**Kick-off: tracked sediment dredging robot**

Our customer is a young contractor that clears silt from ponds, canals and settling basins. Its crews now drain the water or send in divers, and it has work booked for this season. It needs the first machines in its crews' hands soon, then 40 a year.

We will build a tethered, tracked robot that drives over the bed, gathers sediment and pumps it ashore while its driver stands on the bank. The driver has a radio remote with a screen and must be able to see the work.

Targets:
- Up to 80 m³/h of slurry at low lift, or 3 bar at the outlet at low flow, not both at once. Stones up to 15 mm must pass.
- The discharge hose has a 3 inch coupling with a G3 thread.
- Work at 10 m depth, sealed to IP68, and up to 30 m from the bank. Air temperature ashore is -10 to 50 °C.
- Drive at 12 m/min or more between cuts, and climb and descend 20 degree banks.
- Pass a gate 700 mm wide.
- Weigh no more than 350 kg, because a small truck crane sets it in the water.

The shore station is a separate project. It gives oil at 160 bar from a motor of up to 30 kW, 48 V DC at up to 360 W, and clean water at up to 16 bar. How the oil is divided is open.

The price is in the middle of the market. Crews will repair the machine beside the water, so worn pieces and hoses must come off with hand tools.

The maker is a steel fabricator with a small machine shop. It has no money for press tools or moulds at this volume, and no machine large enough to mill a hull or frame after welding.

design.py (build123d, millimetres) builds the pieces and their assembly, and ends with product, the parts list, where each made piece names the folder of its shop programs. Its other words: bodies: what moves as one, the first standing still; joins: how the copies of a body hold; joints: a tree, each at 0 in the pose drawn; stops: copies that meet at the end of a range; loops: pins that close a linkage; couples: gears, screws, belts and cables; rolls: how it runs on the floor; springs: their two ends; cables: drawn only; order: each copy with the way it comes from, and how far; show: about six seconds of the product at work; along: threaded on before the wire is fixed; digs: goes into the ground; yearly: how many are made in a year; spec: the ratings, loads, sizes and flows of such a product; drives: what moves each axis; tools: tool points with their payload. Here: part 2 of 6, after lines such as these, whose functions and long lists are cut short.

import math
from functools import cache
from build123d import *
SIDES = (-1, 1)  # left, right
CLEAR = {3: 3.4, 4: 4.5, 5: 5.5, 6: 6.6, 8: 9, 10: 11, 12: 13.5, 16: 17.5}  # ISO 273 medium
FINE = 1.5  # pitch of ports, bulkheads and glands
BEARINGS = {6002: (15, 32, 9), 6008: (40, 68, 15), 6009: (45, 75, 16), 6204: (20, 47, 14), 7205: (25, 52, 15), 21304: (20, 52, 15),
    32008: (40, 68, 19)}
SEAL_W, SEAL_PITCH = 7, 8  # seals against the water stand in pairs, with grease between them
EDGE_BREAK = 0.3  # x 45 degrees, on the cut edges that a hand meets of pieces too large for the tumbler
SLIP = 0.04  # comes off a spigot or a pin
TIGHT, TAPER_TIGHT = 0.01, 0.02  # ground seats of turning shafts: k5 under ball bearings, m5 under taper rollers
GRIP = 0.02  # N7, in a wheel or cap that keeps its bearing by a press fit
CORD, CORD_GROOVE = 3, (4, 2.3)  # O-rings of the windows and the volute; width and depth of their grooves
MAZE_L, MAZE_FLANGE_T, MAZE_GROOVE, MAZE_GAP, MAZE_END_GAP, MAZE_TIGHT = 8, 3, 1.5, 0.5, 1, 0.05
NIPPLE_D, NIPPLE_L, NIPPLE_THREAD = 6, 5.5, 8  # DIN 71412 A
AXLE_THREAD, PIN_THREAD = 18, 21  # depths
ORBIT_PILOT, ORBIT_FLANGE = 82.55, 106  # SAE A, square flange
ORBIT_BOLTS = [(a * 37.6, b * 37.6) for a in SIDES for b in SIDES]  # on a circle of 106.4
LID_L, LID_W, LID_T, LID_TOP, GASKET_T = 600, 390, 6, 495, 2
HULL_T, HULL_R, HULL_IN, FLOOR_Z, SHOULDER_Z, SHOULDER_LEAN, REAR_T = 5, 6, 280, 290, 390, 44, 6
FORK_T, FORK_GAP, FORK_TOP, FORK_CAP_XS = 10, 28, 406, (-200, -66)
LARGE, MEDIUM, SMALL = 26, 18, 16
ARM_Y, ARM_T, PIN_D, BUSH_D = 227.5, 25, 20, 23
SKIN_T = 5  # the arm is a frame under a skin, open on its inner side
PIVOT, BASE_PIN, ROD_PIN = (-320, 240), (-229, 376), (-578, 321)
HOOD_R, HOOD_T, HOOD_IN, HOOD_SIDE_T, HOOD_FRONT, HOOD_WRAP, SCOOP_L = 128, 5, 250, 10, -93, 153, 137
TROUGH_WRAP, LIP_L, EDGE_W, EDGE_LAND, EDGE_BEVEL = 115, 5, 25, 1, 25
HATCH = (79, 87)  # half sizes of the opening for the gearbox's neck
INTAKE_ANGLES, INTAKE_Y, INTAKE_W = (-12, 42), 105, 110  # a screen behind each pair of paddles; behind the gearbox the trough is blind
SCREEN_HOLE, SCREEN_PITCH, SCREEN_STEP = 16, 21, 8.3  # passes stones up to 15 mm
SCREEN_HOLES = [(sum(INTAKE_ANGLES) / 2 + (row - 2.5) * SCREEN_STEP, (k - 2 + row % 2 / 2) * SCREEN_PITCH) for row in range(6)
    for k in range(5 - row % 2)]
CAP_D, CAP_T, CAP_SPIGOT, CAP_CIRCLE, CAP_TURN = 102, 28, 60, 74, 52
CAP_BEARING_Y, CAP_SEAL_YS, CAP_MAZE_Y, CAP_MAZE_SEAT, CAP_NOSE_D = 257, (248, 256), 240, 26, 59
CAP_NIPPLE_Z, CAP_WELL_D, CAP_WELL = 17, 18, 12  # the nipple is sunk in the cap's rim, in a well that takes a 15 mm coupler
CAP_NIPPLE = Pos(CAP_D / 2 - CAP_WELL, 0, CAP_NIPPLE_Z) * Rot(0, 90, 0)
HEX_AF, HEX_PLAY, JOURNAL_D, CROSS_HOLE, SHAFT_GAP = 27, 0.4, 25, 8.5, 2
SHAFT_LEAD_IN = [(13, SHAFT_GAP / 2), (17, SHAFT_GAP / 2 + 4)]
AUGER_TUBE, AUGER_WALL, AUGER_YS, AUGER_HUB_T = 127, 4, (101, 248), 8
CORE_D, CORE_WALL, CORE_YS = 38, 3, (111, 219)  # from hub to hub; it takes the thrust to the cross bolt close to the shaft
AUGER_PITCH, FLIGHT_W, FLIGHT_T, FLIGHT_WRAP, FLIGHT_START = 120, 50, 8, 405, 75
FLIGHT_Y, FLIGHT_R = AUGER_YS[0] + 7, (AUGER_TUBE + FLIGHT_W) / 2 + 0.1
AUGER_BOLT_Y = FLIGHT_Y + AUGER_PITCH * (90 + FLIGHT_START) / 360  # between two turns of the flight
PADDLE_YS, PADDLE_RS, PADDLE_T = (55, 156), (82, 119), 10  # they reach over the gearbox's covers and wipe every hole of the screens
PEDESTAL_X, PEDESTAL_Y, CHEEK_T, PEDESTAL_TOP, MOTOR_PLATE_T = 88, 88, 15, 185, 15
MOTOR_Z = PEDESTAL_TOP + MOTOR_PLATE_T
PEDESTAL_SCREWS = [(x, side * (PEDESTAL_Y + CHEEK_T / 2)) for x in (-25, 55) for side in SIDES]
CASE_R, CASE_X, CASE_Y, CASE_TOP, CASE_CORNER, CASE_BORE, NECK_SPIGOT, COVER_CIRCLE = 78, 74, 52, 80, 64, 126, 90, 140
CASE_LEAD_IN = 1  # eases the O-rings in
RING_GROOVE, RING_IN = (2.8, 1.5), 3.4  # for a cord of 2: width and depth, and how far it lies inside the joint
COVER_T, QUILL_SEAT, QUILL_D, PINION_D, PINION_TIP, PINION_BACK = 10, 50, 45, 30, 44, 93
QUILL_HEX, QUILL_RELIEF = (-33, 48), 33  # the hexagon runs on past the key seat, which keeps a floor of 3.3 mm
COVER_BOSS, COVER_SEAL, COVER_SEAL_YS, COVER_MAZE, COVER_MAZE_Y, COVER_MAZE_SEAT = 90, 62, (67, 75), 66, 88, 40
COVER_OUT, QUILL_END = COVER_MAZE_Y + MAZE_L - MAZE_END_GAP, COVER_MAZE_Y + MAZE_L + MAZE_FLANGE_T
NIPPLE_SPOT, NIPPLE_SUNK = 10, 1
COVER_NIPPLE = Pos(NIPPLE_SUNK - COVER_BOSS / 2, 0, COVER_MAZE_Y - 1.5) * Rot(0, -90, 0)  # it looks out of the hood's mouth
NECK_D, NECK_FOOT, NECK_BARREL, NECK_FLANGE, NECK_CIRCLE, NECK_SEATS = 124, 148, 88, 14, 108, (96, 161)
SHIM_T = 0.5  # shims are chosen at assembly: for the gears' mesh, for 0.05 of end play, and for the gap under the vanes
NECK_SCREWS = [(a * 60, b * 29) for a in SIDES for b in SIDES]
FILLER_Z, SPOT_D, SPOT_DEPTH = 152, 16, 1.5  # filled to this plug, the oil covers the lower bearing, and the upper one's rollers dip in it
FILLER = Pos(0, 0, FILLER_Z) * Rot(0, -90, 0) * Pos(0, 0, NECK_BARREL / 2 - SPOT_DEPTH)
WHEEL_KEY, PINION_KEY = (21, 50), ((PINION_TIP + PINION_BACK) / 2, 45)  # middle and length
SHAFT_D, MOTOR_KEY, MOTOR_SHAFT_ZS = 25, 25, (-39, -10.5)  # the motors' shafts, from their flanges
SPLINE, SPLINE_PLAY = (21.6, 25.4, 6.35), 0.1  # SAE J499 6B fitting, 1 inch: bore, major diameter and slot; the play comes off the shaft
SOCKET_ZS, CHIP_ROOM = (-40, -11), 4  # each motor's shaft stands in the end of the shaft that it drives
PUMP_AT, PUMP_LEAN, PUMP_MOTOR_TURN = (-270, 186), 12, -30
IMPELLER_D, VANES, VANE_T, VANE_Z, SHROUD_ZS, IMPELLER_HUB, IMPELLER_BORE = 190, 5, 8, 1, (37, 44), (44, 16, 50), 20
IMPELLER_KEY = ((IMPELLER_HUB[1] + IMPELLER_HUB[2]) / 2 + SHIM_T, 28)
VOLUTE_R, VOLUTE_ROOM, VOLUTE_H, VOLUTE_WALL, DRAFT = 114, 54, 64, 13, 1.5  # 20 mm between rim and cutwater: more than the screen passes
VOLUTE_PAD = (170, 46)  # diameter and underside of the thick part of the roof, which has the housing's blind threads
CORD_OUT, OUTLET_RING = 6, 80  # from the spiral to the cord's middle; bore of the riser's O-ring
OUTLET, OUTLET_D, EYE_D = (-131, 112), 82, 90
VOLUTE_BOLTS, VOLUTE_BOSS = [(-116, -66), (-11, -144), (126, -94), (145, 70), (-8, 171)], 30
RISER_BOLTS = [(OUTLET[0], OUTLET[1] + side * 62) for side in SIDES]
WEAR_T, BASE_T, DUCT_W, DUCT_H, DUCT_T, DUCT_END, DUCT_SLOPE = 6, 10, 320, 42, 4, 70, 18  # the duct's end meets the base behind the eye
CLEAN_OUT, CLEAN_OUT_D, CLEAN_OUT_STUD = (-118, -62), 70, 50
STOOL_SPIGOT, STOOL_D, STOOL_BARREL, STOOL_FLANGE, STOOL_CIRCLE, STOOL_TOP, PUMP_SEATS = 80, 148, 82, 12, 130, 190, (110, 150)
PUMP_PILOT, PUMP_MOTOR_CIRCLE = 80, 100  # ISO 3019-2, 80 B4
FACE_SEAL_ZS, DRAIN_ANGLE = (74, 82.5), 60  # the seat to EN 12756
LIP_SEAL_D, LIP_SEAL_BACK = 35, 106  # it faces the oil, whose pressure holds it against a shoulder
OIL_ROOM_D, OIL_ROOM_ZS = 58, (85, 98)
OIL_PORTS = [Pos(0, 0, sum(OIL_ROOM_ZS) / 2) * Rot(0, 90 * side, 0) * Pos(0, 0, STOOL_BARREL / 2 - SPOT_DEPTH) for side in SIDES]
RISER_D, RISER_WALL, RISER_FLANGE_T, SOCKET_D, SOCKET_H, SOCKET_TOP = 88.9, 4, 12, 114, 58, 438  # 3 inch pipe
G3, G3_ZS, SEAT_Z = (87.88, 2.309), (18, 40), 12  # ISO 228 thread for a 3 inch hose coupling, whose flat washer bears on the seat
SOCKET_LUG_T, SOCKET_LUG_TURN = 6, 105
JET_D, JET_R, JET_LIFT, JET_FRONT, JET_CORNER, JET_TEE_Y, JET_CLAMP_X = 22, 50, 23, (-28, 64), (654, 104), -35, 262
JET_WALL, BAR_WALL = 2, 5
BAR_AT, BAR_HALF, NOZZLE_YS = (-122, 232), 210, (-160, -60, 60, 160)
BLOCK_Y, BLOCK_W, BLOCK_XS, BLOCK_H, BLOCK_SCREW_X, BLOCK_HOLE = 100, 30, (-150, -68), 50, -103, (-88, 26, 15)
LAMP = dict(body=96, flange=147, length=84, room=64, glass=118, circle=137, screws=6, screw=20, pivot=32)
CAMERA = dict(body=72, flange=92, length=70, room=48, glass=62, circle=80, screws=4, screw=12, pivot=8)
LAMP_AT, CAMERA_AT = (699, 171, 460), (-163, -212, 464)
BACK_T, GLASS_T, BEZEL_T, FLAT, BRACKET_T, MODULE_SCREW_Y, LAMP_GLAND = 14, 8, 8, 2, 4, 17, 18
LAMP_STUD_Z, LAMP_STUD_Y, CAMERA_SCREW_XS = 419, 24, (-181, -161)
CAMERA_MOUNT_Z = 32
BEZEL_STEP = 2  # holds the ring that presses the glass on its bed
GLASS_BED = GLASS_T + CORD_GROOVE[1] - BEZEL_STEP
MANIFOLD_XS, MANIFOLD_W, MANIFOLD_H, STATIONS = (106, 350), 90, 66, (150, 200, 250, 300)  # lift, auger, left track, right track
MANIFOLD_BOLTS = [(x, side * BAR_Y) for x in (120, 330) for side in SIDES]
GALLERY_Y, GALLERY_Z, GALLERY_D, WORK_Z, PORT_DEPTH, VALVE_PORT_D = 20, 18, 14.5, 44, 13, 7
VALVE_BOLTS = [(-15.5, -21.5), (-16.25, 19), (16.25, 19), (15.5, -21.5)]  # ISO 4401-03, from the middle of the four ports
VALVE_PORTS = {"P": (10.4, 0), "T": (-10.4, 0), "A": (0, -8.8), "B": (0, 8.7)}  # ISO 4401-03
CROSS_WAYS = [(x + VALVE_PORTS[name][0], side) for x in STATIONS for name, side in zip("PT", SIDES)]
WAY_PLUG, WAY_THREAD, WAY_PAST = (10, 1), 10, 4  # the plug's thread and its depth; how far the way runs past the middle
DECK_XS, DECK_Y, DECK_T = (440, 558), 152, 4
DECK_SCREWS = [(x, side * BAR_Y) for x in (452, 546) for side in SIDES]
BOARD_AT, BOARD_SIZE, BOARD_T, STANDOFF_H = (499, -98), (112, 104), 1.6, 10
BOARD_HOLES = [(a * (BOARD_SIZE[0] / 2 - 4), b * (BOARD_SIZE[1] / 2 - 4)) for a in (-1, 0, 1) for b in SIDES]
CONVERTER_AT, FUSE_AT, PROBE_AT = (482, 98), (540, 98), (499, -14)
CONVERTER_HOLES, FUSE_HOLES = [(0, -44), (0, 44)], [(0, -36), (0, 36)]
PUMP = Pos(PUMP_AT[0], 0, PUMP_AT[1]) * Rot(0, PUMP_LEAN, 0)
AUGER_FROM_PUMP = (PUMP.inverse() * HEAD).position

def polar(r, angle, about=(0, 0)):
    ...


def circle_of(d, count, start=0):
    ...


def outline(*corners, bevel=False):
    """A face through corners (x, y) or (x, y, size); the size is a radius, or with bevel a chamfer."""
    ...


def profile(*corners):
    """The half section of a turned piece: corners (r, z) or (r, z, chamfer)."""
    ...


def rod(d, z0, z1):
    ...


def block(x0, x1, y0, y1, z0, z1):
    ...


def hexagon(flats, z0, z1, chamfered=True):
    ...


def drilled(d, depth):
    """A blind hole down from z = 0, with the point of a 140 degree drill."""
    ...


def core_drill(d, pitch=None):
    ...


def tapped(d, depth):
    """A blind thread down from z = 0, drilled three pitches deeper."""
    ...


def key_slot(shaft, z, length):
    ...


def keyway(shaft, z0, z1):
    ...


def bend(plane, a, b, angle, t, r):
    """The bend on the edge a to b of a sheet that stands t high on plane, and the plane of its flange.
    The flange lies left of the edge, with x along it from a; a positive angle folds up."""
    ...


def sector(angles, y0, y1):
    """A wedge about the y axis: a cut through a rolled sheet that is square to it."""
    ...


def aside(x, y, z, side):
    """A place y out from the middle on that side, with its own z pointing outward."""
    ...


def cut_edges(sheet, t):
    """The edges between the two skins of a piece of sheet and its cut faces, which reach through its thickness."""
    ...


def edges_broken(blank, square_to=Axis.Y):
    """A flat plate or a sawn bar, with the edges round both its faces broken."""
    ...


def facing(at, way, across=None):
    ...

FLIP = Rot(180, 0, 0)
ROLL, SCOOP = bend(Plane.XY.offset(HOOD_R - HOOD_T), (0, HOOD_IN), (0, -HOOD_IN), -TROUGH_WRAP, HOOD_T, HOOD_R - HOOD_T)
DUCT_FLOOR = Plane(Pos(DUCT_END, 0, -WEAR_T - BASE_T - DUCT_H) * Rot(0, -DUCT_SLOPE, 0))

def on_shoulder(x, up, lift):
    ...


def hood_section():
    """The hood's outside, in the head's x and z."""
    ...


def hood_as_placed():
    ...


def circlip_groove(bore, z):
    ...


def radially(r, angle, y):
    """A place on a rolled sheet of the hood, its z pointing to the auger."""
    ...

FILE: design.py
def make_hood_shell():
    inner = HOOD_R - HOOD_T
    with BuildPart() as shell:
        add(block(HOOD_FRONT, 0, -HOOD_IN, HOOD_IN, inner, HOOD_R))
        add(ROLL)
        with BuildSketch(SCOOP):
            Rectangle(2 * HOOD_IN, LIP_L, align=Align.MIN)
        extrude(amount=HOOD_T)
        add(block(-HATCH[0], 0, -HATCH[1], HATCH[1], 0, 2 * HOOD_R), mode=Mode.SUBTRACT)
        add(sector((math.degrees(math.acos(HATCH[0] / inner)), 90), -HATCH[1], HATCH[1]), mode=Mode.SUBTRACT)
        with Locations(*[(0, side * INTAKE_Y) for side in SIDES]):
            add(sector(INTAKE_ANGLES, -INTAKE_W / 2, INTAKE_W / 2), mode=Mode.SUBTRACT)
        chamfer(shell.edges().filter_by(Axis.Y).group_by(Axis.X)[0], EDGE_BREAK)
    return shell.part


def make_cutting_edge():
    with BuildPart() as edge:
        with BuildSketch(Plane.YZ):
            add(outline((0, 0), (EDGE_W, 0), (EDGE_W, EDGE_LAND), (EDGE_W - (HOOD_T - EDGE_LAND) / math.tan(math.radians(EDGE_BEVEL)), HOOD_T),
                (0, HOOD_T)))
        extrude(amount=HOOD_IN, both=True)
        chamfer(edge.edges().group_by(Axis.Y)[-1].sort_by(Axis.Z)[0], EDGE_BREAK)
    return edge.part


def make_intake_screen():
    """It lies flush in the trough."""
    with BuildPart() as screen:
        with BuildSketch(Plane.XZ):
            Circle(HOOD_R)
            Circle(HOOD_R - HOOD_T, mode=Mode.SUBTRACT)
        extrude(amount=INTAKE_W / 2, both=True)
        add(sector(INTAKE_ANGLES, -INTAKE_W, INTAKE_W), mode=Mode.INTERSECT)
        with Locations(*[radially(HOOD_R, angle, y) for angle, y in SCREEN_HOLES]):
            Cylinder(SCREEN_HOLE / 2, 4 * HOOD_T, mode=Mode.SUBTRACT)
    return screen.part


def arm_outline():
    """The tail is cut back, to clear the track's lugs over the whole lift with the idler at the end of its take-up"""
    with BuildSketch(mode=Mode.PRIVATE) as arm:
        add(outline((-510, 236), (-413, 268, 80), (-290, 284, 50), (-214, 224, 20), (-260, 144, 20), (-510, 82)))
        add(hood_as_placed(), mode=Mode.SUBTRACT)
        with Locations(PIVOT):
            Circle(BUSH_D / 2, mode=Mode.SUBTRACT)
    return arm.face()


def make_lift_arm():
    with BuildPart() as arm:
        with BuildSketch(Plane.XZ):
            add(arm_outline())
            add(outline((-520, 216), (-410, 252, 40), (-358, 258, 5), (-358, 202, 36), (-282, 202, 36), (-282, 256, 5), (-235, 220, 8),
                (-269, 158, 8), (-520, 96)), mode=Mode.SUBTRACT)
        extrude(amount=(ARM_T - SKIN_T) / 2, both=True)
    return arm.part


def make_arm_skin():
    with BuildPart() as skin:
        with BuildSketch(Plane.XZ):
            add(arm_outline())
        extrude(amount=SKIN_T / 2, both=True)
    return skin.part


def rod_lug(*tail):
    with BuildPart() as lug:
        with BuildSketch(Plane.XZ):
            add(outline((-606, 290), polar(19, 165, ROD_PIN), ROD_PIN, polar(19, 56, ROD_PIN), *tail))
            with Locations(ROD_PIN):
                Circle(19)
                Circle(PIN_D / 2, mode=Mode.SUBTRACT)
            add(hood_as_placed(), mode=Mode.SUBTRACT)
            with Locations(PIVOT):
                Circle(40, mode=Mode.SUBTRACT)  # round the fork's nose
        extrude(amount=FORK_T / 2, both=True)
    return lug.part


def make_outer_lug():
    return rod_lug((-470, 262, 40), polar(39, 138, PIVOT), polar(39, 235, PIVOT), (-398, 180, 60), (-480, 122))


def make_inner_lug():
    return rod_lug((-515, 290), (-515, 250))


def make_pivot_pin():
    r, grip = (PIN_D - SLIP) / 2, FORK_GAP + 2 * FORK_T + 0.3
    with BuildPart() as pin:
        revolve(profile((0, 0), (r, 0, 1), (r, -grip), (14, -grip, 0.4), (14, -grip - 4, 1), (0, -grip - 4)), Axis.Z)
        add(tapped(10, PIN_THREAD), mode=Mode.SUBTRACT)
    return pin.part


def make_pedestal_cheek():
    with BuildPart() as cheek:
        with BuildSketch(Plane.XZ):
            add(outline((-PEDESTAL_X, 0), (PEDESTAL_X, 0), (PEDESTAL_X, PEDESTAL_TOP), (-PEDESTAL_X, PEDESTAL_TOP)))
            add(hood_section(), mode=Mode.SUBTRACT)
            add(outline((-HOOD_R, 0), (0, 0), (0, HOOD_R), (-HOOD_R, HOOD_R)), mode=Mode.SUBTRACT)
        extrude(amount=CHEEK_T / 2, both=True)
        with Locations(*[(x, 0, PEDESTAL_TOP) for x, y in PEDESTAL_SCREWS if y > 0]):
            add(tapped(8, 18), mode=Mode.SUBTRACT)
    return cheek.part


def pedestal_wall(foot):
    with BuildPart() as wall:
        add(block(-HOOD_T / 2, HOOD_T / 2, -PEDESTAL_Y, PEDESTAL_Y, foot, PEDESTAL_TOP))
    return wall.part


def make_pedestal_front():
    with BuildPart() as front:
        add(pedestal_wall(HOOD_R))
        with BuildSketch(Plane.YZ):
            with Locations((0, FILLER_Z)):
                Circle(13)  # to the gearbox's filler plug
        extrude(amount=HOOD_T, both=True, mode=Mode.SUBTRACT)
    return front.part


def make_pedestal_back():
    return pedestal_wall(math.sqrt(HOOD_R**2 - (PEDESTAL_X - HOOD_T) ** 2))


def make_motor_plate():
    side, inner, outer = PEDESTAL_Y + CHEEK_T + 2, BLOCK_Y - BLOCK_W / 2, BLOCK_Y + BLOCK_W / 2
    edge = [(PEDESTAL_X + 2, side, 5), (-38, side, 4), (-38, 140, 3), (-72, 140, 3), (-72, outer, 4), (-120, outer, 3), (-120, inner, 3),
        (-PEDESTAL_X - 2, inner, 5)]
    with BuildPart() as plate:
        with BuildSketch():
            add(outline(*edge, *[(x, -y, r) for x, y, r in reversed(edge)]))
            Circle(ORBIT_PILOT / 2, mode=Mode.SUBTRACT)
            for places, d in ((ORBIT_BOLTS, 10), (PEDESTAL_SCREWS, CLEAR[8]), ([(BLOCK_SCREW_X, s * BLOCK_Y) for s in SIDES], 8),
                ([(-52, -126), (-52, 126)], 12.5)):
                with Locations(*places):
                    Circle(d / 2, mode=Mode.SUBTRACT)
        extrude(amount=MOTOR_PLATE_T)
        with Locations(*[(x, y, MOTOR_PLATE_T) for x, y in circle_of(NECK_CIRCLE, 4)]):
            CounterBoreHole(CLEAR[8] / 2, 7, 8.5)
        add(rod(ORBIT_PILOT + 2 * RING_GROOVE[0], MOTOR_PLATE_T - RING_GROOVE[1], MOTOR_PLATE_T), mode=Mode.SUBTRACT)  # for the motor's O-ring
        revolve(profile((0, 0), (ORBIT_PILOT / 2 + CASE_LEAD_IN, 0), (ORBIT_PILOT / 2, CASE_LEAD_IN), (0, CASE_LEAD_IN)), Axis.Z, mode=Mode.SUBTRACT)
    return plate.part


def make_auger_end_cap():
    """Grease goes from the nipple through the bearing, lifts both lips from behind, and leaves by the labyrinth."""
    seat, spigot, nose, face = (BEARINGS[21304][1] - GRIP) / 2, (CAP_SPIGOT - SLIP) / 2, CAP_NOSE_D / 2, HOOD_IN + HOOD_SIDE_T
    floor, tip, room = CAP_BEARING_Y + BEARINGS[21304][2] - face, CAP_MAZE_Y - MAZE_L + MAZE_END_GAP - face, CAP_NIPPLE_Z + 4
    with BuildPart() as cap:
        revolve(profile((0, CAP_T), (CAP_D / 2, CAP_T, 2), (CAP_D / 2, 0, 0.5), (spigot, 0), (spigot, -HOOD_SIDE_T), (nose, -HOOD_SIDE_T - 1),
            (nose, tip, 0.5), (seat, tip, 0.8), (seat, floor), (22, floor), (22, room), (0, room)), Axis.Z)
        with Locations(*[(x, y, CAP_T) for x, y in circle_of(CAP_CIRCLE, 4, 45)]):
            CounterBoreHole(CLEAR[10] / 2, 8.5, CAP_T - 10)
        with Locations(CAP_NIPPLE):
            add([rod(CAP_WELL_D, 0, CAP_WELL + 1), rod(NIPPLE_D, -NIPPLE_THREAD, 0), rod(core_drill(NIPPLE_D), -seat, 0)], mode=Mode.SUBTRACT)  # M6
    return cap.part


def labyrinth_ring(seat, bore, flange):
    """Pressed on its shaft up to a shoulder. Its grooved rim runs in the bore before the seals, and its flange covers the gap."""
    r, rim, top = (seat - MAZE_TIGHT) / 2, bore / 2 - MAZE_GAP, MAZE_L + MAZE_FLANGE_T
    with BuildPart() as maze:
        revolve(profile((r, 0, 0.5), (rim, 0, 0.3), (rim, MAZE_L), (flange / 2, MAZE_L, 0.3), (flange / 2, top, 0.5), (r, top, 0.5)), Axis.Z)
        with Locations((0, 0, MAZE_GROOVE), (0, 0, 3 * MAZE_GROOVE)):
            add(rod(bore, 0, MAZE_GROOVE) - rod(2 * (rim - MAZE_GROOVE), 0, MAZE_GROOVE), mode=Mode.SUBTRACT)
    return maze.part


def make_cap_labyrinth_ring():
    return labyrinth_ring(CAP_MAZE_SEAT, BEARINGS[21304][1], CAP_NOSE_D - 1)


def auger_journal():
    """From the shaft's end to the hexagon: the seats of the bearing, the seals and the labyrinth ring."""
    step, r, seal, maze = CAP_BEARING_Y, BEARINGS[21304][0] / 2, JOURNAL_D / 2, CAP_MAZE_SEAT / 2
    end, shoulder = step + BEARINGS[21304][2], CAP_MAZE_Y - MAZE_L - MAZE_FLANGE_T
    return [(r - 1, end), (r, end - 1), (r, step), (seal - 0.5, step), (seal, step - 0.5), (seal, CAP_MAZE_Y + 0.5), (maze, CAP_MAZE_Y),
        (maze, shoulder), (17, shoulder)]


def make_auger_shaft():
    """One for each half. It swings in its self-aligning bearing and in the play of the gearbox's hexagon, and so takes up 2 mm of welding error."""
    end = auger_journal()[0][1]
    with BuildPart() as shaft:
        add(hexagon(HEX_AF, SHAFT_GAP / 2, end, chamfered=False))
        revolve(profile((0, end), *auger_journal(), *SHAFT_LEAD_IN[::-1], (0, SHAFT_GAP / 2)), Axis.Z, mode=Mode.INTERSECT)
        with Locations(Pos(0, 0, AUGER_BOLT_Y) * Rot(0, 0, -30) * Rot(0, 90, 0)):
            Cylinder(CROSS_HOLE / 2, 2 * HEX_AF, mode=Mode.SUBTRACT)
    return shaft.part


def cross_drilled_tube(d, wall, ys):
    with BuildPart() as tube:
        add(rod(d, 0, ys[1] - ys[0]))
        Hole(d / 2 - wall)
        with Locations(Pos(0, 0, AUGER_BOLT_Y - ys[0]) * Rot(0, 90, 0)):
            Cylinder(CROSS_HOLE / 2, 2 * d, mode=Mode.SUBTRACT)
    return tube.part


def make_auger_tube():
    return cross_drilled_tube(AUGER_TUBE, AUGER_WALL, AUGER_YS)


def make_auger_core():
    """The stall's thrust of 3.5 kN shears the cross bolt with 35 MPa and bends it with 140."""
    return cross_drilled_tube(CORE_D, CORE_WALL, CORE_YS)


def make_auger_hub():
    with BuildPart() as hub:
        add(rod(AUGER_TUBE - 2 * AUGER_WALL - 0.3, 0, AUGER_HUB_T))
        add(hexagon(HEX_AF + HEX_PLAY, 0, AUGER_HUB_T, chamfered=False), mode=Mode.SUBTRACT)
    return hub.part


def flight(left):
    """Flat bar wound on edge round the auger's tube."""
    with BuildPart() as spiral:
        with BuildLine():
            Helix(AUGER_PITCH, AUGER_PITCH * FLIGHT_WRAP / 360, FLIGHT_R, lefthand=left)
        with BuildSketch(Plane.XZ.shift_origin((FLIGHT_R, 0, 0))):
            Rectangle(FLIGHT_W, FLIGHT_T)
        sweep(is_frenet=True)
    return spiral.part


def make_left_hand_flight():
    return flight(True)


def make_right_hand_flight():
    return flight(False)


def make_auger_paddle():
    (near, far), (inner, tip), root = PADDLE_YS, PADDLE_RS, AUGER_TUBE / 2
    with BuildPart() as paddle:
        with BuildSketch(Plane.XZ):
            add(outline((root, AUGER_YS[0]), (inner, AUGER_YS[0], 6), (inner, near, 3), (tip, near, 3), (tip, far, 3), (root, far)))
        extrude(amount=PADDLE_T / 2, both=True)
    return paddle.part


def make_spray_bar():
    with BuildPart() as bar:
        add(rod(JET_D, -BAR_HALF, BAR_HALF))
        Hole(JET_D / 2 - BAR_WALL)
        with Locations(*[Pos(0, 0, y) * Rot(0, 90, 0) for y in NOZZLE_YS]):
            add(rod(8, 0, JET_D), mode=Mode.SUBTRACT)  # M8 x 1
    return bar.part


def make_spray_bar_block():
    x, z = BAR_AT[0], BAR_AT[1] - MOTOR_Z
    with BuildPart() as holder:
        add(block(*BLOCK_XS, -BLOCK_W / 2, BLOCK_W / 2, 0, BLOCK_H))
        with BuildSketch(Plane.XZ):
            with Locations((x, z)):
                Circle(JET_D / 2 + 0.1)
            with Locations(BLOCK_HOLE[:2]):
                Circle(BLOCK_HOLE[2] / 2)
        extrude(amount=BLOCK_W, both=True, mode=Mode.SUBTRACT)
        with Locations((BLOCK_SCREW_X, 0, BLOCK_H)):
            CounterBoreHole(CLEAR[8] / 2, 7, 10)
        with Locations(Pos(BLOCK_XS[0], 0, z) * Rot(0, -90, 0)):
            add(rod(8, BLOCK_XS[0] - x, 0), mode=Mode.SUBTRACT)  # M8, for the screw that grips the bar
    return holder.part


def jet_corners(side):
    """Front end, corner and rear end of the jet tube on that side."""
    front, corner = on_shoulder(*JET_FRONT, JET_LIFT), on_shoulder(*JET_CORNER, JET_LIFT)
    front, corner = (Vector(p.X, -side * p.Y, p.Z) for p in (front, corner))
    return front, corner, Vector(corner.X, JET_TEE_Y + side * 12, corner.Z)


def jet_tube(side):
    with BuildPart() as tube:
        with BuildLine() as path:
            FilletPolyline(*jet_corners(side), radius=JET_R)
        front, corner, _ = jet_corners(side)
        with BuildSketch(Plane(front, z_dir=corner - front)):
            Circle(JET_D / 2)
            Circle(JET_D / 2 - JET_WALL, mode=Mode.SUBTRACT)
        sweep(path=path.line)
    return tube.part


def make_jet_tube_left():
    return jet_tube(-1)


def make_jet_tube_right():
    return jet_tube(1)


# ---------------------------------------------------------------- bevel gearbox


def make_gear_case():
    with BuildPart() as case:
        with BuildSketch(Plane.XZ):
            add(outline((-CASE_X, CASE_TOP), (-CASE_X, -CASE_R, CASE_CORNER), (CASE_X, -CASE_R, CASE_CORNER), (CASE_X, CASE_TOP)))
            Circle(CASE_BORE / 2, mode=Mode.SUBTRACT)
        extrude(amount=CASE_Y, both=True)
        chamfer(case.edges().filter_by(GeomType.CIRCLE).filter_by(lambda edge: edge.is_closed), CASE_LEAD_IN)
        add(rod(NECK_SPIGOT, 30, CASE_TOP), mode=Mode.SUBTRACT)
        chamfer(case.faces().sort_by(Axis.Z)[-1].inner_wires()[0].edges(), CASE_LEAD_IN)
        with Locations(*[(x, y, CASE_TOP) for x, y in NECK_SCREWS]):
            add(tapped(8, 18), mode=Mode.SUBTRACT)
        with Locations(*[aside(0, CASE_Y, 0, side) * Pos(*p) for side in SIDES for p in circle_of(COVER_CIRCLE, 4, 45)]):
            add(tapped(6, 12), mode=Mode.SUBTRACT)
        add(rod(SMALL, -CASE_R, 0), mode=Mode.SUBTRACT)  # M16 x 1.5, the drain; its plug seals on the flat between the corners
    return case.part


def ring_groove(r, z, outward=False):
    """For an O-ring with its middle at z, on a spigot or, outward, in a bore."""
    (width, depth), way = RING_GROOVE, 1 if outward else -1
    return profile((r + way * depth, z - width / 2), (r - way, z - width / 2), (r - way, z + width / 2), (r + way * depth, z + width / 2))


def oil_port(wall):
    """M10 x 1 through a round wall, from the spot face on which its plug seals."""
    return rod(10, -wall, 0) + rod(SPOT_D, 0, 2 * SPOT_DEPTH)


def make_gear_cover():
    spigot, seat, top = (CASE_BORE - SLIP) / 2, BEARINGS[6009][1] / 2, CASE_Y + COVER_T
    floor, rim = QUILL_SEAT + BEARINGS[6009][2] + 0.1, CASE_Y - 6
    boss, maze, bore, step = COVER_BOSS / 2, COVER_MAZE / 2, COVER_SEAL / 2, COVER_SEAL_YS[1] + SEAL_W + 0.5
    with BuildPart() as cover:
        revolve(profile((seat, QUILL_SEAT, 0.8), (spigot - 4.5, QUILL_SEAT), (spigot - 4.5, rim, 0.5), (spigot, rim, 1), (spigot, CASE_Y),
            (CASE_R, CASE_Y, 0.5), (CASE_R, top, 1), (boss, top), (boss, COVER_OUT, 0.5), (maze, COVER_OUT, 0.5), (maze, step),
            (bore, step, 0.5), (bore, floor), (seat, floor)), Axis.Z)
        with Locations(COVER_NIPPLE):
            add([rod(NIPPLE_SPOT, 0, 2 * NIPPLE_SUNK), rod(NIPPLE_D, maze - boss, 0)], mode=Mode.SUBTRACT)  # M6
        revolve(ring_groove(spigot, CASE_Y - RING_IN), Axis.Z, mode=Mode.SUBTRACT)
        with Locations(*circle_of(COVER_CIRCLE, 4, 45)):
            Hole(CLEAR[6] / 2)
    return cover.part


def make_cover_labyrinth_ring():
    return labyrinth_ring(COVER_MAZE_SEAT, COVER_MAZE, COVER_BOSS)


def make_hollow_shaft():
    r, seat, relief, bore, (low, high) = (QUILL_D + TIGHT) / 2, COVER_MAZE_SEAT / 2, QUILL_RELIEF / 2, HEX_AF / 2, QUILL_HEX
    end = [(r, COVER_MAZE_Y, 1), (seat, COVER_MAZE_Y, 0), (seat, QUILL_END, 0.8), (relief, QUILL_END, 1)]
    with BuildPart() as shaft:
        revolve(profile(*[(x, -z, edge) for x, z, edge in reversed(end)], (r, -QUILL_SEAT), (27, -QUILL_SEAT, 0.5), (27, -8, 0.5), (r, -8), *end,
            (relief, high + 3), (bore, high), (bore, low), (relief, low - 3)), Axis.Z)
        add(hexagon(HEX_AF + HEX_PLAY, -QUILL_END, QUILL_END, chamfered=False).rotate(Axis.Z, 30), mode=Mode.SUBTRACT)
        add(key_slot(QUILL_D, *WHEEL_KEY), mode=Mode.SUBTRACT)
    return shaft.part


def make_gear_neck():
    low, high, seat, throat = (NECK_SPIGOT - SLIP) / 2, (ORBIT_PILOT - SLIP) / 2, BEARINGS[32008][1] / 2, 28
    foot, top, end, barrel = CASE_TOP + NECK_FLANGE, PEDESTAL_TOP - NECK_FLANGE, PEDESTAL_TOP + 7, NECK_BARREL / 2
    with BuildPart() as neck:
        revolve(profile((throat, CASE_TOP - 8, 0.5), (low, CASE_TOP - 8, 1), (low, CASE_TOP), (NECK_FOOT / 2, CASE_TOP, 0.5),
            (NECK_FOOT / 2, foot, 0.5), (barrel, foot), (barrel, top), (NECK_D / 2, top, 0.5), (NECK_D / 2, PEDESTAL_TOP, 0.5), (high, PEDESTAL_TOP),
            (high, end, 1), (seat, end, 2), (seat, NECK_SEATS[0]), (throat, NECK_SEATS[0])), Axis.Z)
        for r, z in ((low, CASE_TOP - RING_IN), (high, PEDESTAL_TOP + RING_IN)):
            revolve(ring_groove(r, z), Axis.Z, mode=Mode.SUBTRACT)
        add(circlip_groove(2 * seat, NECK_SEATS[1] + BEARINGS[32008][2] + SHIM_T), mode=Mode.SUBTRACT)
        for side in SIDES:  # flats, which the paddles pass
            add(block(-NECK_FOOT, NECK_FOOT, *sorted((side * CASE_Y, side * NECK_FOOT)), CASE_TOP, foot), mode=Mode.SUBTRACT)
        with Locations(*NECK_SCREWS):
            add(rod(CLEAR[8], CASE_TOP, foot), mode=Mode.SUBTRACT)
        with Locations(*circle_of(NECK_CIRCLE, 4)):
            add(rod(8, top, PEDESTAL_TOP), mode=Mode.SUBTRACT)  # M8
        with Locations(FILLER):
            add(oil_port(barrel - seat), mode=Mode.SUBTRACT)
    return neck.part


def spline_corners(play=0):
    """The six slots of the fitting, from root to root; with play, the teeth of the motor's shaft before their tips are turned."""
    root, tip, half = (SPLINE[0] - play) / 2, SPLINE[1] / 2, (SPLINE[2] - play) / 2
    foot = math.sqrt(root**2 - half**2)
    return [tuple(Vector(p).rotate(Axis.Z, 60 * k))[:2] for k in range(6) for p in ((foot, -half), (tip, -half), (tip, half), (foot, half))]


def make_pinion_shaft():
    r, end, bore, collar = (BEARINGS[32008][0] + TAPER_TIGHT) / 2, PINION_D / 2, SPLINE[0] / 2, 23.5
    step, lower, (floor, top) = PINION_BACK + SHIM_T, NECK_SEATS[0] + BEARINGS[32008][2], (MOTOR_Z + z for z in SOCKET_ZS)
    with BuildPart() as shaft:
        revolve(profile((0, PINION_TIP), (end, PINION_TIP, 1), (end, step), (r, step, 1), (r, lower), (collar, lower, 0.4),
            (collar, NECK_SEATS[1], 0.4), (r, NECK_SEATS[1]), (r, top, 1), (bore, top, 1), (bore, floor - CHIP_ROOM), (0, floor - CHIP_ROOM)), Axis.Z)
        with BuildSketch(Plane.XY.offset(floor)):
            add(outline(*spline_corners()))
        extrude(amount=top - floor, mode=Mode.SUBTRACT)
        add(key_slot(PINION_D, *PINION_KEY), mode=Mode.SUBTRACT)
        with Locations(Pos(0, 0, PINION_TIP) * FLIP):
            add(tapped(10, PIN_THREAD), mode=Mode.SUBTRACT)
    return shaft.part


# ---------------------------------------------------------------- slurry pump


def volute_section(grow=0):
    """The spiral from the cutwater round to the outlet, grown outward by so much."""
    r, pocket = VOLUTE_R + grow, OUTLET_D / 2 + grow
    top, under = OUTLET[1] + pocket, OUTLET[1] - pocket
    cutwater = (-math.sqrt(r**2 - under**2), under)
    with BuildSketch(mode=Mode.PRIVATE) as section:
        with BuildLine():
            RadiusArc(cutwater, (-r, 0), -r)
            CenterArc((14, 0), r + 14, 180, 180)
            CenterArc((r + 28 - top, 0), top, 0, 90)
            Line((r + 28 - top, top), (OUTLET[0], top))
            CenterArc(OUTLET, pocket, 90, 180)
            Line((OUTLET[0], under), cutwater)
        make_face()
        fillet(section.vertices().sort_by_distance(cutwater)[0], 6)
    return section.face()


def volute_outside():
    with BuildSketch(mode=Mode.PRIVATE) as section:
        add(volute_section(VOLUTE_WALL))
        with Locations(*VOLUTE_BOLTS, *RISER_BOLTS):
            Circle(VOLUTE_BOSS / 2)
        bosses = section.edges().filter_by(GeomType.CIRCLE).filter_by(lambda edge: math.isclose(edge.radius, VOLUTE_BOSS / 2))
        fillet(bosses.vertices(), 6)
    return section.face()


def volute_casting(stock=0):
    """Parted at its top; stock lies on both flat faces."""
    with BuildPart() as casting:
        extrude(Plane.XY.offset(VOLUTE_H) * volute_outside(), VOLUTE_H + stock, (0, 0, 1), taper=DRAFT)
        mirror(about=Plane.XY.offset(VOLUTE_H), mode=Mode.REPLACE)
        if stock:
            extrude(Plane.XY.offset(VOLUTE_H) * volute_outside(), stock, (0, 0, 1), taper=DRAFT)
        with BuildPart(mode=Mode.SUBTRACT) as room:
            extrude(Plane.XY.offset(-stock) * volute_section(1 + stock * math.tan(math.radians(DRAFT))), VOLUTE_ROOM + stock, (0, 0, 1), taper=DRAFT)
            fillet(room.faces().sort_by(Axis.Z)[-1].edges(), 4)
        pad, under = VOLUTE_PAD[0] / 2, VOLUTE_PAD[1]
        revolve(Plane.XZ * outline((0, under), (pad, under, 6), (pad + 14, VOLUTE_ROOM), (0, VOLUTE_ROOM)), Axis.Z)
    return casting.part


def cord_path():
    return volute_section(CORD_OUT).outer_wire()


def make_volute():
    width, depth = CORD_GROOVE
    with BuildPart() as volute:
        add(volute_casting())
        add(rod(STOOL_SPIGOT, 0, VOLUTE_H), mode=Mode.SUBTRACT)
        chamfer(volute.faces().sort_by(Axis.Z)[-1].inner_wires()[0].edges(), CASE_LEAD_IN)
        with Locations(OUTLET):
            Hole(OUTLET_D / 2 - 5)
        with Locations(*VOLUTE_BOLTS, *RISER_BOLTS):
            Hole(CLEAR[10] / 2)
        with Locations(*[(x, y, VOLUTE_H) for x, y in circle_of(STOOL_CIRCLE, 4, 45)]):
            add(tapped(8, 10), mode=Mode.SUBTRACT)
        with BuildSketch():  # grooves for the O-rings on the wear plate and under the riser
            add(Face(cord_path().offset_2d(width / 2), [cord_path().offset_2d(-width / 2)]))
        extrude(amount=depth, dir=(0, 0, 1), mode=Mode.SUBTRACT)
        with BuildSketch(Plane.XY.offset(VOLUTE_H)):
            with Locations(OUTLET):
                Circle((OUTLET_RING + CORD + width) / 2)
                Circle((OUTLET_RING + CORD - width) / 2, mode=Mode.SUBTRACT)
        extrude(amount=-depth, mode=Mode.SUBTRACT)
    return volute.part

def make_volute_o_ring():
    """A round ring, as it lies in its groove."""
    path = cord_path()
    with BuildPart() as cord:
        with BuildSketch(Plane(path @ 0, z_dir=path % 0)):
            Circle(CORD / 2)
        sweep(path=path)
    return cord.part


def impeller_casting(stock=0):
    """Parted on the shroud's back; stock lies on the rim, the back, the hub's ends and the vanes' edges."""
    (under, back), (hub, low, high) = SHROUD_ZS, IMPELLER_HUB
    rim = IMPELLER_D / 2 + stock
    with BuildPart() as casting:
        revolve(Plane.XZ * outline((0, low - stock), (hub / 2 - 2, low - stock), (hub / 2 - 1, under, 5), (rim, under),
            (rim + stock / 8, back + stock), (hub / 2 + stock * 1.2, back + stock, stock), (hub / 2 + stock, high + stock),
            (0, high + stock)), Axis.Z)
        with BuildSketch(Plane.XY.offset(under)):
            with BuildLine(mode=Mode.PRIVATE) as camber:
                ThreePointArc(polar(38, 0), polar(64, -48), polar(IMPELLER_D / 2 - VANE_T / 2 - 3.5, -88))
            with PolarLocations(0, VANES):
                SlotArc(camber.edge(), VANE_T + 1)
        extrude(amount=under - VANE_Z + stock, dir=(0, 0, -1), taper=DRAFT)
        fillet([edge for wire in casting.faces().filter_by(Plane.XY).filter_by_position(Axis.Z, under,
            under)[0].inner_wires() if len(wire.edges()) > 1 for edge in wire.edges()], 2.5)
    return casting.part


def make_impeller():
    with BuildPart() as impeller:
        add(impeller_casting())
        Hole(IMPELLER_BORE / 2 + SLIP / 4)
        add(keyway(IMPELLER_BORE, *IMPELLER_HUB[1:]), mode=Mode.SUBTRACT)
    return impeller.part


def make_pump_shaft():
    r, big, end, bore = (SHAFT_D + TIGHT) / 2, (BEARINGS[6008][0] + TIGHT) / 2, IMPELLER_BORE / 2, (SHAFT_D + SLIP) / 2
    tip, step, lower = IMPELLER_HUB[1] + 0.5, IMPELLER_HUB[2] + SHIM_T, PUMP_SEATS[0] + 2 * BEARINGS[7205][2]
    floor, top = (STOOL_TOP + z for z in SOCKET_ZS)
    with BuildPart() as shaft:
        revolve(profile((0, tip), (end, tip, 1), (end, step), (r, step, 0.5), (r, lower), (15.5, lower, 0.4), (15.5, lower + 3), (23, lower + 3, 1),
            (23, PUMP_SEATS[1], 0.4), (big, PUMP_SEATS[1]), (big, top, 1), (bore, top, 1), (bore, floor - CHIP_ROOM), (0, floor - CHIP_ROOM)), Axis.Z)
        add([key_slot(IMPELLER_BORE, *IMPELLER_KEY), keyway(SHAFT_D, floor, top)], mode=Mode.SUBTRACT)
        with Locations(Pos(0, 0, tip) * FLIP):
            add(tapped(8, AXLE_THREAD), mode=Mode.SUBTRACT)
    return shaft.part


def make_pump_housing():
    spigot, lower, upper, barrel = (STOOL_SPIGOT - SLIP) / 2, BEARINGS[7205][1] / 2, BEARINGS[6008][1] / 2, STOOL_BARREL / 2
    low, flange, top, step = VOLUTE_PAD[1] + 4, VOLUTE_H + STOOL_FLANGE, STOOL_TOP - STOOL_FLANGE, PUMP_SEATS[0] + 2 * BEARINGS[7205][2] + 1
    lip, room, (floor, roof) = LIP_SEAL_D / 2, OIL_ROOM_D / 2, OIL_ROOM_ZS
    with BuildPart() as housing:
        revolve(profile((30, low, 1), (spigot, low, 1), (spigot, VOLUTE_H), (STOOL_D / 2, VOLUTE_H, 0.5), (STOOL_D / 2, flange, 1), (barrel, flange),
            (barrel, top), (59, top, 1), (59, STOOL_TOP, 0.5), (PUMP_PILOT / 2, STOOL_TOP, 1), (PUMP_PILOT / 2, STOOL_TOP - 8),
            (upper, STOOL_TOP - 8, 2), (upper, step), (lower, step, 1), (lower, PUMP_SEATS[0]), (20, PUMP_SEATS[0]), (20, PUMP_SEATS[0] - 1),
            (14, PUMP_SEATS[0] - 1), (14, LIP_SEAL_BACK), (lip, LIP_SEAL_BACK), (lip, roof, 0.5), (room, roof), (room, floor), (18, floor),
            (18, FACE_SEAL_ZS[1]), (20, FACE_SEAL_ZS[1]), (20, FACE_SEAL_ZS[0], 0.8), (30, FACE_SEAL_ZS[0])), Axis.Z)
        revolve(ring_groove(PUMP_PILOT / 2, STOOL_TOP - RING_IN, outward=True), Axis.Z, mode=Mode.SUBTRACT)
        revolve(ring_groove(spigot, VOLUTE_H - RING_IN), Axis.Z, mode=Mode.SUBTRACT)
        add(circlip_groove(2 * upper, PUMP_SEATS[1] + BEARINGS[6008][2] + 0.05), mode=Mode.SUBTRACT)
        with Locations(*circle_of(STOOL_CIRCLE, 4, 45)):
            add(rod(CLEAR[8], VOLUTE_H, flange), mode=Mode.SUBTRACT)
        with Locations(*circle_of(PUMP_MOTOR_CIRCLE, 4, 45 + PUMP_MOTOR_TURN)):
            add(rod(8, top, STOOL_TOP), mode=Mode.SUBTRACT)  # M8
        with Locations(*OIL_PORTS):
            add(oil_port(barrel - room), mode=Mode.SUBTRACT)
    return housing.part


def make_wear_plate():
    with BuildPart() as plate:
        with BuildSketch():
            add(volute_outside())
            Circle(EYE_D / 2, mode=Mode.SUBTRACT)
            with Locations(*VOLUTE_BOLTS, *RISER_BOLTS):
                Circle(CLEAR[10] / 2, mode=Mode.SUBTRACT)
        extrude(amount=-WEAR_T)
    return plate.part


def shell_at(z):
    """Where the hood's back lies at the pump's height z."""
    return AUGER_FROM_PUMP.X + math.sqrt(HOOD_R**2 - (z - AUGER_FROM_PUMP.Z) ** 2)


def pump_base_blank():
    """It roofs the duct and ties both arms to the hood."""
    front, half, duct = shell_at(-WEAR_T - BASE_T), ARM_Y + ARM_T / 2 - SKIN_T, DUCT_W / 2 + 4
    with BuildPart() as base:
        with BuildSketch(Plane.XY.offset(-WEAR_T)):
            add(outline((front, -half), (-130, -half), (-70, -duct, 30), (72, -duct, 30), (152, -100, 30), (166, 82, 30), (72, duct, 30),
                (40, duct, 30), (-5, 190, 30), (-95, 216, 30), (-130, half), (front, half)))
            Circle(EYE_D / 2 + 3, mode=Mode.SUBTRACT)
            with Locations(*VOLUTE_BOLTS, *RISER_BOLTS):
                Circle(10 / 2, mode=Mode.SUBTRACT)  # M10
        extrude(amount=-BASE_T)
    return base.part


def make_pump_base():
    return edges_broken(pump_base_blank(), Axis.Z)


def duct_end_height():
    return DUCT_H / math.cos(math.radians(DUCT_SLOPE))


def suction_duct_blank():
    """Its floor rises from the foot of the screen to the pump's eye."""
    t, half, auger = DUCT_T, DUCT_W / 2 - DUCT_T - HULL_R, DUCT_FLOOR.to_local_coords(AUGER_FROM_PUMP)
    to_shell = lambda z: auger.X + math.sqrt(HOOD_R**2 - (z - auger.Z) ** 2)
    front = to_shell(t + HULL_R)
    with BuildPart() as duct:
        with BuildSketch(DUCT_FLOOR):
            add(outline((to_shell(t), -half), (0, -half), (0, half), (to_shell(t), half)))
        extrude(amount=t)
        knee, wall = bend(DUCT_FLOOR, (front, half), (0, half), 90, t, HULL_R)
        add(knee)
        on_wall = lambda x, z: tuple(wall.to_local_coords(Vector(x, 0, z)))[:2]
        with BuildSketch(wall):
            add(outline((0, 0), (-front, 0), (-front, duct_end_height() - t - HULL_R), on_wall(shell_at(-WEAR_T - BASE_T), -WEAR_T - BASE_T)))
            with Locations(on_wall(AUGER_FROM_PUMP.X, AUGER_FROM_PUMP.Z)):
                Circle(HOOD_R, mode=Mode.SUBTRACT)
            with Locations(on_wall(*CLEAN_OUT)):
                Circle(CLEAN_OUT_D / 2, mode=Mode.SUBTRACT)
        extrude(amount=t)
        mirror(about=Plane.XZ)
    return duct.part


def make_suction_duct():
    """Only its rear edges lie open; the others butt on the hood and the pump's base."""
    with BuildPart() as duct:
        add(suction_duct_blank())
        chamfer(cut_edges(duct.part, DUCT_T).group_by(Axis(DUCT_FLOOR.origin, DUCT_FLOOR.x_dir), tol_digits=2)[-1], EDGE_BREAK)
    return duct.part


def make_duct_end():
    half, top = DUCT_W / 2 - DUCT_T, duct_end_height()
    with BuildPart() as end:
        with BuildSketch(Plane.YZ):
            add(outline((-half, top), (-half, DUCT_T, HULL_R), (half, DUCT_T, HULL_R), (half, top)))
        extrude(amount=-DUCT_T)
    return end.part


def make_duct_cover():
    """With both covers off, the duct and the back of the screen are hosed out."""
    r, tip = CLEAN_OUT_D / 2 + 6, CLEAN_OUT_STUD + 17
    with BuildPart() as cover:
        with BuildSketch():
            add(outline((-tip, 0, 10), (-22, -r, 30), (22, -r, 30), (tip, 0, 10), (22, r, 30), (-22, r, 30)))
            with Locations(*[(side * CLEAN_OUT_STUD, 0) for side in SIDES]):
                Circle(CLEAR[8] / 2, mode=Mode.SUBTRACT)
        extrude(amount=DUCT_T)
    return cover.part


def make_riser_flange():
    with BuildPart() as flange:
        with BuildSketch():
            add(outline((-54, -32, 40), (0, -100, 16), (54, -32, 40), (54, 32, 40), (0, 100, 16), (-54, 32, 40)))
            Circle(OUTLET_D / 2 - 3, mode=Mode.SUBTRACT)
            with Locations(*[(0, y - OUTLET[1]) for _, y in RISER_BOLTS]):
                Circle(CLEAR[10] / 2, mode=Mode.SUBTRACT)
        extrude(amount=RISER_FLANGE_T)
    return flange.part


RISER_FOOT = (PUMP * Pos(*OUTLET, VOLUTE_H + RISER_FLANGE_T)).position
RISER_L = round(SOCKET_TOP - SOCKET_H + 12 - RISER_FOOT.Z)


def make_riser_pipe():
    with BuildPart() as pipe:
        add(rod(RISER_D, -RISER_D, RISER_L))
        Hole(RISER_D / 2 - RISER_WALL)
        split(bisect_by=Plane(Rot(0, PUMP_LEAN, 0)))
    return pipe.part


def make_hose_socket():
    r, pipe, major = SOCKET_D / 2, RISER_D / 2 + 0.15, G3[0] / 2
    with BuildPart() as socket:
        revolve(profile((pipe, -12, 0.5), (r - 3, -12, 3), (r - 3, 0), (r, 0, 0.5), (r, SOCKET_H - 12, 0.8), (r - 4.5, SOCKET_H - 12, 0.8),
            (r - 4.5, G3_ZS[1]), (major, G3_ZS[1]), (major, G3_ZS[0]), (45, G3_ZS[0]), (45, SEAT_Z), (38, SEAT_Z), (38, 0), (pipe, 0)), Axis.Z)
    return socket.part


def make_socket_lug():
    """For the slurry hose's safety chain."""
    r = SOCKET_D / 2
    with BuildPart() as lug:
        with BuildSketch():
            add(outline((r - 8, -18), (r + 22, -12, 10), (r + 22, 12, 10), (r - 8, 18)))
            Circle(r, mode=Mode.SUBTRACT)
            with Locations((r + 11, 0)):
                Circle(4.5, mode=Mode.SUBTRACT)
        extrude(amount=SOCKET_LUG_T)
    return lug.part


# ---------------------------------------------------------------- lamps and camera


def window_ring(spec):
    """Bore of a window's O-rings."""
    return spec["glass"] - 10


def aperture(spec):
    """Radius of a window's opening, which leaves the groove an inner wall of 2 mm."""
    return window_ring(spec) / 2 - 2


def flat_length(spec):
    return spec["pivot"] + 12 if spec is LAMP else spec["length"] - 14


def window_housing(spec, gland):
    body, flange, length, room, glass = spec["body"] / 2, spec["flange"] / 2, spec["length"], spec["room"] / 2, spec["glass"] / 2 + 0.2
    bed, mouth = length - GLASS_BED, aperture(spec)
    flare = [(body, length - 40), (spec["circle"] / 2 - 5, length - 10)] if spec is LAMP else [(body, length - 10)]
    with BuildPart() as housing:
        revolve(profile((0, 0), (body, 0, 2), *flare, (flange, length - 10, 1), (flange, length, 0.5), (glass, length, 0.5), (glass, bed),
            (mouth, bed), *([(mouth, bed - 4), (room, length - 36)] if spec is LAMP else []), (room, BACK_T), (0, BACK_T)), Axis.Z)
        with BuildSketch(Plane.XY.offset(bed)):  # the O-ring lies against the groove's inner wall, toward which the water presses it
            Circle(window_ring(spec) / 2 + CORD_GROOVE[0])
            Circle(window_ring(spec) / 2, mode=Mode.SUBTRACT)
        extrude(amount=-CORD_GROOVE[1], mode=Mode.SUBTRACT)
        for side in SIDES:
            add(block(-body, body, *sorted((side * (body - FLAT), side * body)), 0, flat_length(spec)), mode=Mode.SUBTRACT)
            with Locations(aside(0, body - FLAT, spec["pivot"], side)):
                add(tapped(5, 8), mode=Mode.SUBTRACT)
        with Locations(*circle_of(spec["circle"], spec["screws"], 180 / spec["screws"])):
            add(rod(4, length - 10, length), mode=Mode.SUBTRACT)  # M4
        with Locations((gland, 0)):
            add(rod(SMALL, 0, BACK_T), mode=Mode.SUBTRACT)  # M16 x 1.5
        with Locations(*[(0, side * MODULE_SCREW_Y, BACK_T) for side in SIDES]):
            add(tapped(4, 8), mode=Mode.SUBTRACT)
    return housing.part


def make_lamp_housing():
    return window_housing(LAMP, LAMP_GLAND)


def make_camera_housing():
    body = CAMERA["body"] / 2
    with BuildPart() as housing:
        add(window_housing(CAMERA, 0))
        add(block(body - FLAT, body, -body, body, 0, flat_length(CAMERA)), mode=Mode.SUBTRACT)
        with Locations(Pos(body - FLAT, 0, CAMERA_MOUNT_Z) * Rot(0, 90, 0)):
            add(tapped(5, 5), mode=Mode.SUBTRACT)  # a second mounting thread, in the flat on top
    return housing.part


def bezel(spec):
    flange, step, mouth = spec["flange"] / 2, window_ring(spec) / 2 + CORD, aperture(spec)
    with BuildPart() as ring:
        revolve(profile((step, 0), (flange + 1, 0, 0.5), (flange + 1, BEZEL_T, 2), (mouth, BEZEL_T, 2), (mouth, BEZEL_STEP),
            (step, BEZEL_STEP)), Axis.Z)
        with Locations(*[(x, y, BEZEL_T) for x, y in circle_of(spec["circle"], spec["screws"], 180 / spec["screws"])]):
            CounterBoreHole(CLEAR[4] / 2, 3.75, 4)
    return ring.part


def make_lamp_bezel():
    return bezel(LAMP)


def make_camera_bezel():
    return bezel(CAMERA)


def stirrup(spec, base, holes, pivot):
    """A U whose base lies on z = 0 from x = base[0] to base[1]; its legs rise to the pivot (x, z)."""
    t, half, long = BRACKET_T, spec["body"] / 2 - FLAT - HULL_R, base[1] - base[0]
    with BuildPart() as bracket:
        with BuildSketch():
            add(outline((base[0], -half), (base[1], -half), (base[1], half), (base[0], half)))
        extrude(amount=t)
        knee, leg = bend(Plane.XY, (base[0], half), (base[1], half), 90, t, HULL_R)
        add(knee)
        x, y = pivot[0] - base[0], pivot[1] - t - HULL_R
        with BuildSketch(leg):
            add(outline((0, 0), (long, 0), (long, 12), (x + 11, y - 8), (x + 11, y + 11, 10), (x - 11, y + 11, 10),
                (x - 11, 12 if x < 0 else y - 8), (0, 12)))
            with Locations((x, y)):
                Circle(CLEAR[5] / 2, mode=Mode.SUBTRACT)
        extrude(amount=t)
        mirror(about=Plane.XZ)
        for x, y, d in holes:
            with Locations((x, y)):
                add(rod(d, 0, t), mode=Mode.SUBTRACT)
    return bracket.part


def make_lamp_bracket():
    return stirrup(LAMP, (-10, 15), [(0, side * LAMP_STUD_Y, CLEAR[8]) for side in SIDES],  # it ends below the lifting eye's collar
        (LAMP_STUD_Z - LAMP_AT[2], LAMP_AT[0] + LAMP["pivot"] - LID_L))


def make_camera_bracket():
    pivot = CAMERA_AT[0] - CAMERA["pivot"]
    return stirrup(CAMERA, (-20, 20), [(x - pivot, -ARM_Y - CAMERA_AT[1], CLEAR[6]) for x in CAMERA_SCREW_XS], (0, CAMERA_AT[2] - FORK_TOP))


# ---------------------------------------------------------------- valves and electrics


def manifold_drillings():
    """Each as place (z out of the metal), drill, depth, thread and thread depth."""
    half, (x0, x1) = MANIFOLD_W / 2, MANIFOLD_XS
    top = lambda x, y: Pos(x, y, MANIFOLD_H)
    holes = []
    for side in SIDES:
        plugged, inlet = (facing((x, side * GALLERY_Y, GALLERY_Z), (way, 0, 0)) for x, way in ((x0, -1), (x1, 1)))
        holes += [(plugged, GALLERY_D, (x1 - x0) / 2 + 2, SMALL, PORT_DEPTH), (inlet, GALLERY_D, (x1 - x0) / 2 + 2, None, 0),
            (inlet, core_drill(MEDIUM, FINE), PORT_DEPTH + 3, MEDIUM, PORT_DEPTH)]
    for x, side in CROSS_WAYS:
        holes.append((top(x, 0), VALVE_PORT_D, MANIFOLD_H - GALLERY_Z, None, 0))
        holes.append((aside(x, half, GALLERY_Z, side), core_drill(*WAY_PLUG), half + WAY_PAST, WAY_PLUG[0], WAY_THREAD))
    for x in STATIONS:
        for name, side in (("A", -1), ("B", 1)):
            y = VALVE_PORTS[name][1]
            holes.append((top(x, y), VALVE_PORT_D, MANIFOLD_H - WORK_Z - 1, None, 0))
            holes.append((aside(x, half, WORK_Z, side), 8, half - abs(y) + 2, None, 0))
            holes.append((aside(x, half, WORK_Z, side), GALLERY_D, PORT_DEPTH + 3, SMALL, PORT_DEPTH))
        holes += [(top(x + a, b), core_drill(5), 14.5, 5, 12) for a, b in VALVE_BOLTS]
    return holes


def make_manifold():
    with BuildPart() as manifold:
        add(block(*MANIFOLD_XS, -MANIFOLD_W / 2, MANIFOLD_W / 2, 0, MANIFOLD_H))
        for place, d, depth, thread, deep in manifold_drillings():
            with Locations(place):
                add(drilled(d, depth) + rod(thread or d, -deep, 2), mode=Mode.SUBTRACT)
        with Locations(*[(x, y, MANIFOLD_H) for x, y in MANIFOLD_BOLTS]):
            CounterBoreHole(CLEAR[8] / 2, 7, MANIFOLD_H - 50)
    return manifold.part


def make_electrics_tray():
    with BuildPart() as tray:
        with BuildSketch():
            with Locations((sum(DECK_XS) / 2, 0)):
                RectangleRounded(DECK_XS[1] - DECK_XS[0], 2 * DECK_Y, 5)
            for (x, y), places, d in (((0, 0), DECK_SCREWS, CLEAR[6]), (BOARD_AT, BOARD_HOLES, 3), (CONVERTER_AT, CONVERTER_HOLES, 4),
                (FUSE_AT, FUSE_HOLES, 4), (PROBE_AT, [(0, 0)], 8)):
                with Locations(*[(x + a, y + b) for a, b in places]):
                    Circle(d / 2, mode=Mode.SUBTRACT)
        extrude(amount=DECK_T)
    return tray.part


def make_driver_board():
    with BuildPart() as board:
        with BuildSketch():
            Rectangle(*BOARD_SIZE)
            with Locations(*BOARD_HOLES):
                Circle(1.6, mode=Mode.SUBTRACT)
        extrude(amount=BOARD_T)
    return board.part


# ---------------------------------------------------------------- standard parts


def shank(d, length):
    return Solid.revolve(profile((0, 0), (d / 2, 0), (d / 2, -length, 0.08 * d), (0, -length)), 360, Axis.Z)


@cache
def cap_screw(d, length):
    """ISO 4762"""
    head, key = {3: (5.5, 2.5), 4: (7, 3), 5: (8.5, 4), 6: (10, 5), 8: (13, 6), 10: (16, 8), 12: (18, 10)}[d]
    with BuildPart() as screw:
        revolve(profile((0, 0), (head / 2, 0), (head / 2, d, 0.09 * d), (0, d)), Axis.Z)
        add(shank(d, length))
        add(hexagon(key, 0.45 * d, d, chamfered=False), mode=Mode.SUBTRACT)
    return screw.part


@cache
def button_screw(length):
    """ISO 7380, M8"""
    with BuildPart() as screw:
        revolve(Plane.XZ * outline((0, 0), (7, 0), (7, 1.6, 1), (4.6, 4.4, 4), (0, 4.4)), Axis.Z)
        add(shank(8, length))
        add(hexagon(5, 1.8, 4.4, chamfered=False), mode=Mode.SUBTRACT)
    return screw.part


@cache
def hex_bolt(d, length):
    """ISO 4017"""
    flats, head = {5: (8, 3.5), 6: (10, 4), 8: (13, 5.3), 10: (16, 6.4), 12: (18, 7.5)}[d]
    with BuildPart() as bolt:
        add([hexagon(flats, 0, head), shank(d, length)])
    return bolt.part


@cache
def set_screw(d, length):
    """ISO 4026"""
    with BuildPart() as screw:
        add(shank(d, length))
        add(hexagon(d / 2, -0.5 * d, 0, chamfered=False), mode=Mode.SUBTRACT)
    return screw.part


@cache
def nut(d, flats, height, collar=0):
    with BuildPart() as part:
        add(hexagon(flats, 0, height))
        if collar:
            revolve(profile((0, height), (0.47 * flats, height), (0.4 * flats, height + collar), (0, height + collar)), Axis.Z)
        Hole(d / 2)
    return part.part


@cache
def ring(bore, outside, height, edge=0):
    with BuildPart() as part:
        revolve(profile((bore / 2, 0, edge), (outside / 2, 0, edge), (outside / 2, height, edge), (bore / 2, height, edge)), Axis.Z)
    return part.part


def ball_race(size, play=0):
    bore, outside, _ = BEARINGS[size]
    return Pos(0, 0, BEARINGS[size][2] / 2) * Solid.make_torus((bore + outside) / 4, (outside - bore) / 7 + play)


@cache
def inner_ring(size):
    bore, outside, width = BEARINGS[size]
    with BuildPart() as part:
        add([ring(bore, bore + 0.32 * (outside - bore), width, 0.4), ball_race(size)])
    return part.part
